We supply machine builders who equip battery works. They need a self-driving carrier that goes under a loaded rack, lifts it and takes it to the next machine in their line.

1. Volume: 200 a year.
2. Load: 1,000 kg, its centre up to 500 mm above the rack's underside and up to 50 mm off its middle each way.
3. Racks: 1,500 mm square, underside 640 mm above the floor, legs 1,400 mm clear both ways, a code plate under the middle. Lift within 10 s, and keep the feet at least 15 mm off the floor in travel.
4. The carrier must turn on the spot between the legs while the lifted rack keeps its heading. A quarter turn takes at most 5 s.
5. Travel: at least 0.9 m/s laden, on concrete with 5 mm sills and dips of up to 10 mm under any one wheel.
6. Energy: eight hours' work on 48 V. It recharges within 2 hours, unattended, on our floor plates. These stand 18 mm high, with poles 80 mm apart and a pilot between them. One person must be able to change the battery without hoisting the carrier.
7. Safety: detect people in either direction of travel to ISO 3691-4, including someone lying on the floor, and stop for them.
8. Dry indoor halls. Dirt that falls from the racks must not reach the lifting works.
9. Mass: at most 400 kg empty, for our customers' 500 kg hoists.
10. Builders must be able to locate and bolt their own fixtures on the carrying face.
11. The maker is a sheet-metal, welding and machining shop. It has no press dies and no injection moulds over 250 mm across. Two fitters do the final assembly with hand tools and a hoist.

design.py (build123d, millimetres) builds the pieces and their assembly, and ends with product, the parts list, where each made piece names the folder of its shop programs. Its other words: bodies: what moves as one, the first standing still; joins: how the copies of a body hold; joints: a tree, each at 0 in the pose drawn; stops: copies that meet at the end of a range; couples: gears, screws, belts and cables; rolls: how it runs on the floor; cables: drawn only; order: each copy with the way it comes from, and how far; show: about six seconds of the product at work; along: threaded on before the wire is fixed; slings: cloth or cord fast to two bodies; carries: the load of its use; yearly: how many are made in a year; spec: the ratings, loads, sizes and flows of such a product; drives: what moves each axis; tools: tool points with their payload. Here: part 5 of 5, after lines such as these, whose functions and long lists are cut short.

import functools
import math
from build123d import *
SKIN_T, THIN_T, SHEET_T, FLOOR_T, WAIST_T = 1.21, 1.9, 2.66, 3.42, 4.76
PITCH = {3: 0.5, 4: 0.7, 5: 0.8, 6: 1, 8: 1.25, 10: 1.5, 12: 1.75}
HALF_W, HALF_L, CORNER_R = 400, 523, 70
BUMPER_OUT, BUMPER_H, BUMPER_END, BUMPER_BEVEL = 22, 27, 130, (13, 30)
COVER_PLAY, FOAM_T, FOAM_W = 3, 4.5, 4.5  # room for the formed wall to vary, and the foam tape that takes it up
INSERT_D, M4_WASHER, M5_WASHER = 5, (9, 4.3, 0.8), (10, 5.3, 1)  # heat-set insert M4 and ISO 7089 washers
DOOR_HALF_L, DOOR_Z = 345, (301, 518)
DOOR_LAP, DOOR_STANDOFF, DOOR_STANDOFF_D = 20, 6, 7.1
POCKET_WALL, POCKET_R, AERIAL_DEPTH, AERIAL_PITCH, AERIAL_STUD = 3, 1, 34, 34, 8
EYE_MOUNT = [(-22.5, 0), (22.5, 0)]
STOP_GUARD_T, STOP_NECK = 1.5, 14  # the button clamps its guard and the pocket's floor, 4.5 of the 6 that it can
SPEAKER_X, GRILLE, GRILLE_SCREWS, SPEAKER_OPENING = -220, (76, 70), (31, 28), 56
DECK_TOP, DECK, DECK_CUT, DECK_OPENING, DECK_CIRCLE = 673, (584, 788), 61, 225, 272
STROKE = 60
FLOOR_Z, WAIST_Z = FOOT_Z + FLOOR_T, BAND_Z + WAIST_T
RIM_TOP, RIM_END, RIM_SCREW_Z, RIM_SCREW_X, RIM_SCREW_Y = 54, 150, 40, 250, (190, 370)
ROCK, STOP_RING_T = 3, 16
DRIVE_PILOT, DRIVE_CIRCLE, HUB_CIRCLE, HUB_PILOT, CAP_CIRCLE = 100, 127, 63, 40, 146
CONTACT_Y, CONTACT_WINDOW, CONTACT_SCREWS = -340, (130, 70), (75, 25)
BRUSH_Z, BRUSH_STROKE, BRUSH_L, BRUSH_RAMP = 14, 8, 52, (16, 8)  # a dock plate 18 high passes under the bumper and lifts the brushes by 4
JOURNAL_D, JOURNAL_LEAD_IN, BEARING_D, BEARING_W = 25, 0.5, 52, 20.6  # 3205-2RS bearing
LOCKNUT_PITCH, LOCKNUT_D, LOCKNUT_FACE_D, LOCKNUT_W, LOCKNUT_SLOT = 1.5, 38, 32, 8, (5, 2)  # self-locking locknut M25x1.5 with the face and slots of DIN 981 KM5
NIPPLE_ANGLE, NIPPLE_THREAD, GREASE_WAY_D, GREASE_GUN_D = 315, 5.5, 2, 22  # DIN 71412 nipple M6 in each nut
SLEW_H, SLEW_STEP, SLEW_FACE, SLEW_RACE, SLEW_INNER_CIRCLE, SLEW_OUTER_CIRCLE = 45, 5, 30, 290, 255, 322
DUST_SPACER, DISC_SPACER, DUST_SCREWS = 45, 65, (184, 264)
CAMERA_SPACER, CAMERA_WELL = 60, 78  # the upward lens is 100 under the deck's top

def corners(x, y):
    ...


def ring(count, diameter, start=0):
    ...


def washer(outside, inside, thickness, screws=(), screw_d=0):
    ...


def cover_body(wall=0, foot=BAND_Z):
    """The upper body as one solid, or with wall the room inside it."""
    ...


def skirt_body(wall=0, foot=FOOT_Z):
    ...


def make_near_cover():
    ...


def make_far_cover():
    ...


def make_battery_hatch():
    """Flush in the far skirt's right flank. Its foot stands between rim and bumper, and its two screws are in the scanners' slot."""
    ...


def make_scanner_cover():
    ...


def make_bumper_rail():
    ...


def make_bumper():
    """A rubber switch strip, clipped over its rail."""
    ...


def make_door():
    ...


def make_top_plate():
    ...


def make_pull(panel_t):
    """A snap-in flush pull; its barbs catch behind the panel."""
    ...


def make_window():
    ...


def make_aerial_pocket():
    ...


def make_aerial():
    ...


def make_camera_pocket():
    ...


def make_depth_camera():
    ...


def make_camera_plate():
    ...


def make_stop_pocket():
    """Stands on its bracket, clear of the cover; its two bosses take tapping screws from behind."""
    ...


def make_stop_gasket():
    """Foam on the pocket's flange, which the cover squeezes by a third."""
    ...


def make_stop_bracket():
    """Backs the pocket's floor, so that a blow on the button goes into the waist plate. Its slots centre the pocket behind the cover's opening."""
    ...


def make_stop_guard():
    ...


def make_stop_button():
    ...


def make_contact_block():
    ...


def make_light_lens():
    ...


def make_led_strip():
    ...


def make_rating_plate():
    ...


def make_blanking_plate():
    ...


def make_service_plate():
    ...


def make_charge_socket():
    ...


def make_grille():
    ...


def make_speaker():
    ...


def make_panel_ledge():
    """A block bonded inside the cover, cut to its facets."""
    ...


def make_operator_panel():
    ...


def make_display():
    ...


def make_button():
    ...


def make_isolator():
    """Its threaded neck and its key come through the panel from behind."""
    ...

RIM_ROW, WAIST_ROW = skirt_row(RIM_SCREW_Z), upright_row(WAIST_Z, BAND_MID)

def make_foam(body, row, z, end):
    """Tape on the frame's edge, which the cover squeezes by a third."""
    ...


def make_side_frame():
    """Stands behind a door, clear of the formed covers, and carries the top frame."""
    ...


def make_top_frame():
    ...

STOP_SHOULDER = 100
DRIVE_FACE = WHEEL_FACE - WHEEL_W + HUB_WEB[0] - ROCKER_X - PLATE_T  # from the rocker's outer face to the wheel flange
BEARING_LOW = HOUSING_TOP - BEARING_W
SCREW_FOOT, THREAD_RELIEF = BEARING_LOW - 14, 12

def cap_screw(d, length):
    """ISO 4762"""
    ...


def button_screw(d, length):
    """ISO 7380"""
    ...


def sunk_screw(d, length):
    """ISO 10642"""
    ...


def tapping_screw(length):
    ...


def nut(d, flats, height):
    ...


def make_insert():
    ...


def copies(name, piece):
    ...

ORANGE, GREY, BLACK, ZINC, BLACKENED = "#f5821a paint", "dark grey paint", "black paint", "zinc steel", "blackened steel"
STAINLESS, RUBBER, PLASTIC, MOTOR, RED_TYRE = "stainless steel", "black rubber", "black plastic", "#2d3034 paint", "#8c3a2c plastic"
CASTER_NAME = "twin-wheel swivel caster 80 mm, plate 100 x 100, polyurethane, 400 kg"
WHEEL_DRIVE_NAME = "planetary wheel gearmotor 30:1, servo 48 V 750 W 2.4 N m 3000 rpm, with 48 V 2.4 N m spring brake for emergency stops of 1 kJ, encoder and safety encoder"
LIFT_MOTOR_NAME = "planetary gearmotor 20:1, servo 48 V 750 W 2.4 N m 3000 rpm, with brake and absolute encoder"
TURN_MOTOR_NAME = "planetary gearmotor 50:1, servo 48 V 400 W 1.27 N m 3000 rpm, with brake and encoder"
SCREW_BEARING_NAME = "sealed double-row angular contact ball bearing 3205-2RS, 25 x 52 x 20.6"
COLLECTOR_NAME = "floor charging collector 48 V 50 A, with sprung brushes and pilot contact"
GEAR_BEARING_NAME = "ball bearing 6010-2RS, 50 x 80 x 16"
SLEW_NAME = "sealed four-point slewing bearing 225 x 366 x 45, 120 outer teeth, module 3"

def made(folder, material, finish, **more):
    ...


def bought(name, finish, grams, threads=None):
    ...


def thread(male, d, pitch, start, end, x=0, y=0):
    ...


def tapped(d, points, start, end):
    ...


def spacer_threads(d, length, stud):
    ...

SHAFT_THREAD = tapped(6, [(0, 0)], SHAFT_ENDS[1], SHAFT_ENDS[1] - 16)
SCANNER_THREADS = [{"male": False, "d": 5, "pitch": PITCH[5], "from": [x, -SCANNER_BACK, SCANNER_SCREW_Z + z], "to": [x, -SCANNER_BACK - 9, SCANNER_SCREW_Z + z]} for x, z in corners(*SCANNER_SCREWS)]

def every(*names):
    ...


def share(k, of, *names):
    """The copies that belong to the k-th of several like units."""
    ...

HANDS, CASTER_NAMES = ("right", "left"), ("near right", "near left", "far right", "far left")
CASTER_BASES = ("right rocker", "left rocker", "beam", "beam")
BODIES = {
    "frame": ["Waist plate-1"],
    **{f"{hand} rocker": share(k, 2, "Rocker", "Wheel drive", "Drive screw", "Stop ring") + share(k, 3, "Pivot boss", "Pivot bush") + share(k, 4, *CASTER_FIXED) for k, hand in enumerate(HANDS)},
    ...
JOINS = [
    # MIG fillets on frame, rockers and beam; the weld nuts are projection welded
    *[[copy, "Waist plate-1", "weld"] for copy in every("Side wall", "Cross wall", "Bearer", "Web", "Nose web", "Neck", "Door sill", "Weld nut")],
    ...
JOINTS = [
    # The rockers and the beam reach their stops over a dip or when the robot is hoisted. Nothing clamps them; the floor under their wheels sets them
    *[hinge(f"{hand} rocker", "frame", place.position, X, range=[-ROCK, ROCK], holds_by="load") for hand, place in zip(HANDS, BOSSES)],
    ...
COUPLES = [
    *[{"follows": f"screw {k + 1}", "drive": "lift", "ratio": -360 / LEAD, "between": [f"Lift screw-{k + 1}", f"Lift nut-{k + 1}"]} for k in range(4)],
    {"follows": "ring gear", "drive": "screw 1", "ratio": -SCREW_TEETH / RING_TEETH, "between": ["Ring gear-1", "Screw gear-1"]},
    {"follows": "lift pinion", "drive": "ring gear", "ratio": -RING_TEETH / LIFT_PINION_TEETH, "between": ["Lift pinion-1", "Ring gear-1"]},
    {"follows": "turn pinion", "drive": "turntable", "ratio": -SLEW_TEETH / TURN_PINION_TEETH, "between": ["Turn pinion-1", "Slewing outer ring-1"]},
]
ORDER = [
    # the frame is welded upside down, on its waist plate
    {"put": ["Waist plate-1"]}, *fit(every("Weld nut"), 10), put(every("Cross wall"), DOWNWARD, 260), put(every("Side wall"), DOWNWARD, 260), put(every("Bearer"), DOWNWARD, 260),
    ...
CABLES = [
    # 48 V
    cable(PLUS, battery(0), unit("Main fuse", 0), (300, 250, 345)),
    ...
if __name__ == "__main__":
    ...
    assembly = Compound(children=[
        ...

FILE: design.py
        *copies("Skirt foam", make_foam(skirt_body, RIM_ROW, RIM_TOP - FOAM_W, RIM_END)),  # Skirt foam
        *copies("Cover foam", make_foam(cover_body, WAIST_ROW, WAIST_Z - FOAM_W, DOOR_HALF_L + 5)),  # Cover foam
        *copies("Battery hatch", make_battery_hatch()),  # Battery hatch
        *copies("Hatch screw", button_screw(4, 8)),  # Hatch screw
        *copies("Bumper rail", make_bumper_rail()),  # Bumper rail
        *copies("Bumper", make_bumper()),  # Bumper
        *copies("Scanner cover", make_scanner_cover()),  # Scanner cover
        *copies("Scanner cover washer", washer(*M4_WASHER)),  # Scanner cover washer
        *copies("Scanner cover screw", button_screw(4, 10)),  # Scanner cover screw
        *copies("Blanking plate", make_blanking_plate()),  # Blanking plate
        *copies("Service plate", make_service_plate()),  # Service plate
        *copies("Charge socket", make_charge_socket()),  # Charge socket
        *copies("Plate screw", button_screw(4, 8)),  # Plate screw
        *copies("Plate nut", make_insert()),  # Plate nut
        *copies("Side frame", make_side_frame()),  # Side frame
        *copies("Side frame screw", button_screw(4, 8)),  # Side frame screw
        *copies("Top frame", make_top_frame()),  # Top frame
        *copies("Top frame screw", sunk_screw(4, 10)),  # Top frame screw
        *copies("Near cover", make_near_cover()),  # Near cover
        *copies("Far cover", make_far_cover()),  # Far cover
        *copies("Top plate", make_top_plate()),  # Top plate
        *copies("Top plate screw", button_screw(4, 10)),  # Top plate screw
        *copies("Lid pull", make_pull(THIN_T)),  # Lid pull
        *copies("Door", make_door()),  # Door
        *copies("Door standoff", washer(DOOR_STANDOFF_D, 4, DOOR_STANDOFF)),  # Door standoff
        *copies("Door screw", button_screw(4, 8)),  # Door screw
        *copies("Door pull", make_pull(FLOOR_T)),  # Door pull
        *copies("Window", make_window()),  # Window
        *copies("Aerial pocket", make_aerial_pocket()),  # Aerial pocket
        *copies("Window screw", tapping_screw(16)),  # Window screw
        *copies("Aerial", make_aerial()),  # Aerial
        *copies("Aerial nut", nut(6, 10, 3)),  # Aerial nut
        *copies("Camera pocket", make_camera_pocket()),  # Camera pocket
        *copies("Depth camera", make_depth_camera()),  # Depth camera
        *copies("Depth camera screw", cap_screw(3, 8)),  # Depth camera screw
        *copies("Camera plate", make_camera_plate()),  # Camera plate
        *copies("Camera plate screw", tapping_screw(16)),  # Camera plate screw
        *copies("Rating plate", make_rating_plate()),  # Rating plate
        *copies("Stop pocket", make_stop_pocket()),  # Stop pocket
        *copies("Stop bracket", make_stop_bracket()),  # Stop bracket
        *copies("Stop bracket screw", cap_screw(5, 10)),  # Stop bracket screw
        *copies("Stop bracket washer", washer(*M5_WASHER)),  # Stop bracket washer
        *copies("Stop pocket screw", tapping_screw(13)),  # Stop pocket screw
        *copies("Stop gasket", make_stop_gasket()),  # Stop gasket
        *copies("Stop guard", make_stop_guard()),  # Stop guard
        *copies("Stop button", make_stop_button()),  # Stop button
        *copies("Contact block", make_contact_block()),  # Contact block
        *copies("Light lens", make_light_lens()),  # Light lens
        *copies("LED strip", make_led_strip()),  # LED strip
        *copies("Grille", make_grille()),  # Grille
        *copies("Speaker", make_speaker()),  # Speaker
        *copies("Grille screw", button_screw(4, 10)),  # Grille screw
        *copies("Panel ledge", make_panel_ledge()),  # Panel ledge
        *copies("Operator panel", make_operator_panel()),  # Operator panel
        *copies("Panel screw", tapping_screw(13)),  # Panel screw
        *copies("Display", make_display()),  # Display
        *copies("Display screw", button_screw(4, 10)),  # Display screw
        *copies("Button", make_button()),  # Button
        *copies("Isolator", make_isolator()),  # Isolator
        *copies("Button nut", nut(22, 26, 4)),  # Button nut
    ])

product = {
    "name": "Heavy-load lifting AGV",
    "yearly": 200,
    "pieces": {
        "Floor plate": made("floor_plate", "mild steel S235", ORANGE),
        "Waist plate": made("waist_plate", "mild steel S235", ORANGE),
        "Side wall": made("side_wall", "structural steel S355", ORANGE),
        "Cross wall": made("cross_wall", "structural steel S355", ORANGE),
        "Web": made("web", "structural steel S355", ORANGE),
        "Beam cheek": made("beam_cheek", "structural steel S355", ORANGE),
        "Rocker cheek": made("rocker_cheek", "structural steel S355", ORANGE),
        "Neck": made("neck", "mild steel S235", ORANGE),
        "Bearer": made("bearer", "structural steel S355", ORANGE),
        "Nose web": made("nose_web", "structural steel S355", ORANGE),
        "Bumper rim": made("bumper_rim", "mild steel S235", ORANGE),
        "Battery rail": made("battery_rail", "mild steel S235", ORANGE),
        "Door sill": made("door_sill", "mild steel S235", ORANGE),
        "Hatch ledge": made("hatch_ledge", "mild steel S235", ORANGE),
        "Weld nut": bought("hexagon weld nut DIN 929 M8", "steel", 6, tapped(8, [(0, 0)], -0.9, 6.5)),
        "Clinch nut M4": {"bought": "CLINCH M4"},
        "Clinch nut M5": {"bought": "CLINCH M5"},
        "Rocker stop pin": made("rocker_stop_pin", "structural steel S355", ORANGE),
        "Beam stop pin": bought("shoulder screw ISO 7379 16 x 100, M12", BLACKENED, 205, [thread(True, 12, PITCH[12], -STOP_SHOULDER, -STOP_SHOULDER - 18)]),
        "Beam stop nut": {"bought": "ISO7040 M12"},
        "Rocker pin": made("rocker_pin", "alloy steel 42CrMo4", "steel"),
        "Beam pin": made("beam_pin", "alloy steel 42CrMo4", "steel"),
        "Keeper": made("keeper", "mild steel S235", ZINC),
        "Keeper screw": {"bought": "ISO4762 M6x12"},
        "Rocker": made("rocker", "structural steel S355", GREY),
        "Beam": made("beam", "structural steel S355", GREY),
        "Pivot boss": made("pivot_boss", "structural steel S355", GREY),
        "Pivot bush": {**bought("graphite-plugged bronze flanged bush ISO 4379, 25 x 32 x 30", "bronze", 85), "material": "phosphor bronze"},
        "Stop ring": made("stop_ring", "rubber NBR", RUBBER),
        "Beam stop ring": made("beam_stop_ring", "rubber NBR", RUBBER),
        "Caster seat": made("caster_seat", "structural steel S355", GREY),
        "Caster plate": bought(CASTER_NAME, ZINC, 670),
        "Caster fork": bought(CASTER_NAME, ZINC, 600),
        "Caster wheels": bought(CASTER_NAME, RED_TYRE, 650),
        "Caster screw": {"bought": "ISO4762 M8x16"},
        "Wheel drive": bought(WHEEL_DRIVE_NAME, MOTOR, 6300),
        "Wheel flange": bought(WHEEL_DRIVE_NAME, "steel", 900, tapped(8, ring(6, HUB_CIRCLE), DRIVE_FACE, DRIVE_FACE - 11)),
        "Drive screw": {"bought": "ISO4762 M8x25"},
        "Wheel hub": made("wheel_hub", "cast iron", BLACK),
        "Tyre": bought("press-on polyurethane tyre 200 x 60 x 160, 500 kg", RED_TYRE, 1650),  # 970 g of it is the 4 mm steel band
        "Hub screw": {"bought": "ISO4762 M8x20"},
        "Hub cap": made("hub_cap", "aluminium 5052-H32", "#33312f paint"),
        "Cap screw": {"bought": "ISO10642 M4x10", "finish": "blackened steel"},
        "Wheel guard": made("wheel_guard", "steel DC01", ORANGE),
        "Guard screw": {"bought": "ISO7380 M4x8"},
        "Battery": bought("LiFePO4 battery pack 48 V 50 Ah, 100 A, 150 A peak, with BMS, protection and thermistor", "#27476e paint", 22000),
        "Battery screw": {"bought": "ISO4762 M5x12"},
        "Charge contacts": bought(COLLECTOR_NAME, PLASTIC, 450, tapped(5, corners(*CONTACT_SCREWS), 0, 8)),
        "Charge brushes": bought(COLLECTOR_NAME, "copper", 350),
        "Contact screw": {"bought": "ISO7380 M5x10"},
        "Camera hat": made("camera_hat", "steel DC01", ZINC),
        "Hat screw": {"bought": "ISO7380 M4x8"},
        "Code camera": bought("code reading camera with ring light, 24 V 5 W", PLASTIC, 250),
        "Code camera screw": {"bought": "ISO4762 M5x10"},
        "Camera spacer": bought("hexagon spacer M5 x 60, male-female", ZINC, 25, spacer_threads(5, CAMERA_SPACER, 8)),
        "Lift base": made("lift_base", "structural steel S355", GREY),
        "Base screw": {"bought": "ISO4762 M8x30"},
        "Bearing housing": made("bearing_housing", "steel C45", BLACKENED),
        "Screw bearing cups": bought(SCREW_BEARING_NAME, "steel", 100),
        "Screw bearing cones": bought(SCREW_BEARING_NAME, "steel", 80),
        "Bearing cover": made("bearing_cover", "mild steel S235", ZINC),
        "Housing screw": {"bought": "ISO7380 M6x25"},
        "Lift screw": made("lift_screw", "steel C45", "steel", threads=[thread(True, JOURNAL_D, LOCKNUT_PITCH, BEARING_LOW, SCREW_FOOT)]),
        "Screw gear": made("screw_gear", "steel C45", BLACKENED),
        "Gear washer": bought("support washer DIN 988 S 25 x 35 x 2", "steel", 7),
        "Screw key": bought("parallel key DIN 6885 A 8x7x22", "steel", 9),
        "Locknut": bought("self-locking bearing locknut M25x1.5", BLACKENED, 35, [thread(False, JOURNAL_D, LOCKNUT_PITCH, 0, -LOCKNUT_W)]),
        "Lift nut": made("lift_nut", "phosphor bronze", "bronze"),
        "Grease nipple": bought("grease nipple DIN 71412 A M6", ZINC, 3, [thread(True, 6, PITCH[6], 0, -NIPPLE_THREAD)]),
        "Nut sleeve": made("nut_sleeve", "aluminium 6061-T6", "aluminium"),
        "Nut screw": {"bought": "ISO4762 M5x25"},
        "Sleeve screw": {"bought": "ISO10642 M5x25"},
        "Gear stub": made("gear_stub", "steel C45", BLACKENED),
        "Stub screw": {"bought": "ISO4762 M6x20"},
        "Stub cap": made("stub_cap", "mild steel S235", ZINC),
        "Stub cap screw": {"bought": "ISO4762 M4x10"},
        "Gear bearing inner": bought(GEAR_BEARING_NAME, "steel", 110),
        "Gear bearing outer": bought(GEAR_BEARING_NAME, "steel", 150),
        "Ring gear": made("ring_gear", "steel C45", BLACKENED),
        "Gear retainer": made("gear_retainer", "steel DC01", ZINC),
        "Retainer screw": {"bought": "ISO7380 M5x10"},
        "Lift motor": bought(LIFT_MOTOR_NAME, MOTOR, 5600),
        "Lift motor shaft": bought(LIFT_MOTOR_NAME, "steel", 190, SHAFT_THREAD),
        "Reducer screw": {"bought": "ISO4762 M6x20"},
        "Lift pinion": made("lift_pinion", "steel C45", BLACKENED),
        "Pinion key": bought("parallel key DIN 6885 A 6x6x28", "steel", 8),
        "End washer": made("end_washer", "mild steel S235", ZINC),
        "Lift pinion screw": {"bought": "ISO7380 M6x30"},
        "Guide housing": made("guide_housing", "aluminium 6061-T6", "aluminium"),
        "Guide bush": {**bought("graphite-plugged bronze bush ISO 4379, 25 x 32 x 30", "bronze", 75), "material": "phosphor bronze"},
        "Guide screw": {"bought": "ISO4762 M6x20"},
        "Guide post": made("guide_post", "steel C45", "chrome"),
        "Post screw": {"bought": "ISO4762 M12x30"},
        "Buffer": made("buffer", "rubber NBR", RUBBER),
        "Stop disc": made("stop_disc", "mild steel S235", ZINC),
        "Stop disc screw": {"bought": "ISO10642 M8x25"},
        "Carriage": made("carriage", "structural steel S355", BLACK),
        "Limit bracket": made("limit_bracket", "steel DC01", ZINC),
        "Limit bracket screw": {"bought": "ISO7380 M5x10"},
        "Limit flag": made("limit_flag", "steel DC01", ZINC),
        "Flag screw": {"bought": "ISO4762 M5x10"},
        "Proximity sensor": bought("inductive proximity sensor M12x1, 24 V PNP, 4 mm", "nickel", 25, [thread(True, 12, 1, -0.5, -38)]),
        "Sensor nut": bought("sensor nut M12x1", "nickel", 4, [thread(False, 12, 1, 0, 4)]),
        "Turn motor": bought(TURN_MOTOR_NAME, MOTOR, 4200),
        "Turn motor shaft": bought(TURN_MOTOR_NAME, "steel", 190, SHAFT_THREAD),
        "Turn pinion": made("turn_pinion", "steel C45", BLACKENED),
        "Turn pinion screw": {"bought": "ISO7380 M6x25"},
        "Slewing inner ring": bought(SLEW_NAME, "steel", 7500),
        "Slewing outer ring": bought(SLEW_NAME, "steel", 10000, tapped(8, ring(8, SLEW_OUTER_CIRCLE), SLEW_H, SLEW_H - 20)),
        "Slewing dowel": {"bought": "ISO2338 8x24"},
        "Slewing screw": {"bought": "ISO4762 M8x45"},
        "Adapter ring": made("adapter_ring", "structural steel S355", BLACKENED),
        "Adapter screw": {"bought": "ISO10642 M8x30"},
        "Deck": made("deck", "aluminium 6061-T6", "#26282b paint"),
        "Deck screw": {"bought": "ISO10642 M8x30", "finish": BLACKENED},
        "Zero dog": {"bought": "ISO4762 M5x8"},
        "Dust spacer": bought("hexagon spacer M6 x 45, male-female", ZINC, 28, spacer_threads(6, DUST_SPACER, 10)),
        "Dust plate": made("dust_plate", "steel DC01", BLACK),
        "Dust plate screw": {"bought": "ISO7380 M6x10"},
        "Disc spacer": bought("hexagon spacer M6 x 65, male-female", ZINC, 42, spacer_threads(6, DISC_SPACER, 10)),
        "Camera disc": made("camera_disc", "steel DC01", "#3a3d42 paint"),
        "Camera pane": made("camera_pane", "acrylic", "clear"),
        "Pane screw": {"bought": "ISO7380 M4x12", "finish": STAINLESS},
        "Pane washer": {"bought": "ISO7089 M4"},
        "Pane nut": {"bought": "ISO4032 M4"},
        "Disc screw": {"bought": "ISO4762 M6x12", "finish": STAINLESS},
        "Bellows": {**bought("lift table bellows 456 x 610, PVC-coated cloth", "#111111 plastic", 450), "material": "fabric"},
        "Bellows foot": made("bellows_foot", "steel DC01", BLACK),
        "Bellows head": made("bellows_head", "steel DC01", BLACK),
        "Bellows foot screw": {"bought": "ISO7380 M4x8", "finish": BLACKENED},
        "Bellows head screw": {"bought": "ISO7380 M4x8"},
        "Power tray": made("power_tray", "aluminium 5052-H32", "aluminium"),
        "Control tray": made("control_tray", "aluminium 5052-H32", "aluminium"),
        "Tray screw": {"bought": "ISO7380 M4x8"},
        "Tray grommet": {**bought("open cable grommet for a 32 mm hole", RUBBER, 3), "material": "rubber EPDM"},
        "Motor grommet": {**bought("split strain-relief grommet for a 32 mm hole and 8 mm cable", RUBBER, 6), "material": "rubber EPDM"},
        "Data grommet": {**bought("split strain-relief grommet for a 20 mm hole and 6 mm cable", RUBBER, 2), "material": "rubber EPDM"},
        "Sensor grommet": {**bought("split strain-relief grommet for a 20 mm hole and 4 mm cable", RUBBER, 2), "material": "rubber EPDM"},
        "Wheel grommet": {**bought("split strain-relief grommet for a 32 mm hole and 12 mm cable", RUBBER, 8), "material": "rubber EPDM"},
        "Frame grommet": {**bought("split strain-relief grommet for a 20 mm hole in 5 mm plate and 6 mm cable", RUBBER, 3), "material": "rubber EPDM"},
        "Rim grommet": {**bought("strain-relief grommet for a 12 mm hole and 4 mm cable", RUBBER, 1), "material": "rubber EPDM"},
        "Cable anchor": made("cable_anchor", "mild steel S235", ZINC),
        "Anchor screw": {"bought": "ISO7380 M4x8"},
        "Inner trim": {**bought("self-adhesive edge trim, cut to 300 mm", PLASTIC, 4), "material": "PVC"},
        "Outer trim": {**bought("self-adhesive edge trim, cut to 305 mm", PLASTIC, 4), "material": "PVC"},
        "End trim": {**bought("self-adhesive edge trim, cut to 280 mm", PLASTIC, 4), "material": "PVC"},
        "Wiring duct": {**bought("self-adhesive wiring duct 25 x 25 with snap-on lid, cut to 360 mm", "#8d9196 plastic", 58), "material": "PVC"},
        "Servo drive": bought("servo drive 48 V, 25 A, 75 A peak, CANopen, with brake output and safe torque off", MOTOR, 450),
        "Drive fuses": bought("fuse block 80 V with four slow 30 A fuses and a minus bar", PLASTIC, 260),
        "Main fuse": bought("fuse 100 A 80 V in its holder", PLASTIC, 90),
        "Logic fuse": bought("fuse 10 A 80 V in its holder", PLASTIC, 30),
        "Contactor": bought("DC contactor 48 V 150 A, coil 24 V 4 W, with precharge resistor", PLASTIC, 380),
        "Charge fuse": bought("fuse 40 A 80 V in a two-pole holder", PLASTIC, 90),
        "Charge contactor": bought("twin two-pole DC contactor 48 V 50 A, two coils 24 V 3 W, with auxiliary contacts", PLASTIC, 450),
        "Brake fuse": bought("fuse 2 A 80 V in its holder", PLASTIC, 30),
        "Converter": bought("DC-DC converter 48 V to 24 V 10 A 240 W", "aluminium", 480),
        "Navigation controller": bought("navigation controller with inertial sensor, 24 V 25 W", "#50555c paint", 1300),
        "Safety controller": bought("two-channel safety controller with speed monitor, 24 V 5 W", "#f0c419 plastic", 400),
        "Brake relay": bought("two-channel safety brake relay 48 V 2 A, with release input", "#f0c419 plastic", 200),
        "Wireless client": bought("industrial wireless client 24 V 5 W", "#50555c paint", 300),
        "Unit screw": {"bought": "ISO7380 M4x8"},
        "Distribution board": made("distribution_board", "FR4", "green plastic"),
        "Board standoff": {"bought": "STANDOFF M3x14"},
        "Board screw": {"bought": "ISO4762 M3x8"},
        "Scanner": bought("safety laser scanner 270 degrees, 3 m field, 24 V 4 W", "#141414 plastic", 670, SCANNER_THREADS),
        "Scanner bracket": made("scanner_bracket", "mild steel S235", BLACK),
        "Hanger screw": {"bought": "ISO7380 M5x10"},
        "Scanner screw": {"bought": "ISO7380 M5x10"},
        "Near skirt": made("near_skirt", "ABS", ORANGE),
        "Far skirt": made("far_skirt", "ABS", ORANGE),
        "Skirt screw": {"bought": "ISO10642 M5x16"},
        "Skirt sleeve": bought("steel spacer sleeve 8 x 5.3 x 7", ZINC, 2),
        "Lid sleeve": bought("steel spacer sleeve 7 x 4.3 x 2.1", ZINC, 0.4),
        "Cover sleeve": bought("steel spacer sleeve 7 x 4.3 x 4", ZINC, 0.8),
        "Skirt foam": {**bought("self-adhesive foam tape 4.5 x 4.5, cut to length", RUBBER, 4), "material": "foam"},
        "Cover foam": {**bought("self-adhesive foam strip 4.5 x 4.5, cut to length", RUBBER, 3), "material": "foam"},
        "Battery hatch": made("battery_hatch", "aluminium 5052-H32", ORANGE),
        "Hatch screw": {"bought": "ISO7380 M4x8", "finish": STAINLESS},
        "Bumper rail": bought("aluminium carrier rail for a safety edge, bent and drilled to order", "aluminium", 250),
        "Bumper": {**bought("pressure-sensitive safety edge 22 x 27, 24 V, cut to length", "#2b2b2b rubber", 650), "material": "rubber EPDM"},
        "Scanner cover": made("scanner_cover", "ABS", ORANGE),
        "Scanner cover washer": {"bought": "ISO7089 M4", "finish": STAINLESS},
        "Scanner cover screw": {"bought": "ISO7380 M4x10", "finish": STAINLESS},
        "Blanking plate": made("blanking_plate", "steel DC01", ORANGE),
        "Service plate": made("service_plate", "steel DC01", "#b9bdc6 paint"),
        "Charge socket": bought("panel charging socket 48 V 50 A, with pilot contact", PLASTIC, 140),
        "Plate screw": {"bought": "ISO7380 M4x8", "finish": STAINLESS},
        "Plate nut": {"bought": "INSERT M4x4"},
        "Side frame": made("side_frame", "steel DC01", GREY),
        "Side frame screw": {"bought": "ISO7380 M4x8"},
        "Top frame": made("top_frame", "mild steel S235", GREY),
        "Top frame screw": {"bought": "ISO10642 M4x10"},
        "Near cover": made("near_cover", "ABS", ORANGE),
        "Far cover": made("far_cover", "ABS", ORANGE),
        "Top plate": made("top_plate", "steel DC01", ORANGE),
        "Top plate screw": {"bought": "ISO7380 M4x10", "finish": STAINLESS},
        "Lid pull": {**bought("snap-in flush pull 40 x 85 for 2 mm sheet", PLASTIC, 14), "material": "PA6"},
        "Door": made("door", "aluminium 5052-H32", ORANGE),
        "Door standoff": {"bought": "STANDOFF M4x6"},
        "Door screw": {"bought": "ISO7380 M4x8", "finish": STAINLESS},
        "Door pull": {**bought("snap-in flush pull 40 x 85 for 3.5 mm sheet", PLASTIC, 14), "material": "PA6"},
        "Window": made("window", "acrylic", "clear"),
        "Aerial pocket": made("aerial_pocket", "ABS", ORANGE),
        "Window screw": {"bought": "TAPPING 3.5x16", "finish": STAINLESS},
        "Aerial": bought("dual-band rod aerial with bulkhead stud", "white plastic", 18, [thread(True, 6, 1, 0, -AERIAL_STUD)]),
        "Aerial nut": {"bought": "ISO4035 M6"},
        "Camera pocket": made("camera_pocket", "ABS", ORANGE),
        "Depth camera": bought("depth camera, USB 5 V 3 W", "#1c1e20 plastic", 70, tapped(3, EYE_MOUNT, 0, 6)),
        "Depth camera screw": {"bought": "ISO4762 M3x8"},
        "Camera plate": made("camera_plate", "steel DC01", ORANGE),
        "Camera plate screw": {"bought": "TAPPING 3.5x16", "finish": STAINLESS},
        "Rating plate": made("rating_plate", "aluminium 5052-H32", "#1a1a1a paint"),
        "Stop pocket": made("stop_pocket", "ABS", ORANGE),
        "Stop bracket": made("stop_bracket", "mild steel S235", ZINC),
        "Stop bracket screw": {"bought": "ISO4762 M5x10"},
        "Stop bracket washer": {"bought": "ISO7089 M5"},
        "Stop pocket screw": {"bought": "TAPPING 3.5x13"},
        "Stop gasket": {**bought("self-adhesive foam strip 3 x 4.5, cut to length", RUBBER, 1), "material": "foam"},
        "Stop guard": bought("stop button guard 60 mm", "#f2d21b plastic", 14),
        "Stop button": bought("emergency stop button, 22 mm, 40 mm head, for panels of 1 to 6 mm", "#c4202c plastic", 35, [thread(True, 22, 1, 0, -STOP_NECK)]),
        "Contact block": bought("stop button contact block, 2 NC, 24 V 3 A", PLASTIC, 35, [thread(False, 22, 1, 0, -16)]),
        "Light lens": made("light_lens", "acrylic", "#e4e4e4 plastic"),
        "LED strip": bought("flexible LED strip 24 V 2 W, self-adhesive", "white plastic", 5),
        "Grille": made("grille", "steel DC01", "#5d5a57 paint"),
        "Speaker": bought("voice alarm speaker 24 V 5 W", PLASTIC, 120, tapped(4, corners(*GRILLE_SCREWS), 0, -6)),
        "Grille screw": {"bought": "ISO7380 M4x10", "finish": BLACKENED},
        "Panel ledge": made("panel_ledge", "ABS", ORANGE),
        "Operator panel": made("operator_panel", "aluminium 5052-H32", BLACK),
        "Panel screw": {"bought": "TAPPING 3.5x13", "finish": STAINLESS},
        "Display": bought("7 inch touch display 24 V 6 W", "#35383b plastic", 550),
        "Display screw": {"bought": "ISO7380 M4x10", "finish": STAINLESS},
        "Button": bought("illuminated push button 22 mm, 24 V", STAINLESS, 30, [thread(True, 22, 1, 0, -20)]),
        "Isolator": bought("battery isolator key switch 48 V 150 A, 22 mm neck", PLASTIC, 180, [thread(True, 22, 1, 5, -SHEET_T)]),
        "Button nut": bought("panel nut M22x1", "nickel", 6, [thread(False, 22, 1, 0, 4)]),
    },
    "bodies": BODIES,
    "joins": JOINS,
    "joints": JOINTS,
    "couples": COUPLES,
    "stops": [
        {"joint": "lift", "at": -STROKE, "between": ["Guide post-1", "Buffer-1"]}, {"joint": "lift", "at": 0, "between": ["Buffer-5", "Guide housing-1"]},
        *[{"joint": joint, "at": at, "between": [ring_, pin]} for joint, ring_, pin in zip(CASTER_BASES, every("Stop ring", "Beam stop ring"), every("Rocker stop pin", "Beam stop pin")) for at in (-ROCK, ROCK)],
        *[{"joint": "brushes", "at": at, "between": ["Charge brushes-1", "Charge contacts-1"]} for at in (0, BRUSH_STROKE)],
    ],
    "slings": [["Bellows-1", "frame", "lift"]],
    # Wheels: 2.4 N m x 30 x 0.9. Lift: 2.4 N m x 40 x 0.85 through Tr30x6 screws at 0.33. Turntable: 1.27 N m x 300 x 0.8.
    # The drives limit the peaks: the wheels' and the turntable's to what their reducers bear, the lift's to what its plates bear against a stop.
    "drives": [
        *[{"joint": f"{hand} wheel", "by": share(k, 2, "Wheel drive", "Wheel flange"), "rated": 65, "peak": 160, "speed": 600, "brake": True} for k, hand in enumerate(HANDS)],
        {"joint": "lift", "by": every("Lift motor", "Lift motor shaft"), "rated": 25000, "peak": 28000, "speed": 7.5, "brake": True},
        {"joint": "turntable", "by": every("Turn motor", "Turn motor shaft"), "rated": 300, "peak": 480, "speed": 30, "brake": True},
    ],
    "tools": [{"on": "Deck-1", "at": [0, 0, DECK_TOP], "payload_kg": 1000}],
    "carries": [{"on": ["Deck-1"], "newtons": 9810}],
    "rolls": {"along": [0, -1, 0], "wheels": [[f"{hand} wheel", f"Tyre-{k + 1}"] for k, hand in enumerate(HANDS)] + [[f"{name} caster", f"Caster wheels-{k + 1}"] for k, name in enumerate(CASTER_NAMES)]},
    "cables": CABLES,
    "order": ORDER,
    "show": [
        {"move": {"lift": -STROKE}, "seconds": 1}, {"move": {"roll": 500}, "seconds": 1.5}, {"move": {"lift": 0}, "seconds": 1.2}, {"light": True, "seconds": 0.3},
        {"move": {"turntable": 180}, "seconds": 1.8}, {"move": {"roll": 0}, "seconds": 1.5},
    ],
    "spec": {"grams": 300000, "size": [2 * (HALF_W + BUMPER_OUT), 2 * (HALF_L + BUMPER_OUT), DECK_TOP], "volts": 48, "watts": 300, "run_hours": 8},
}
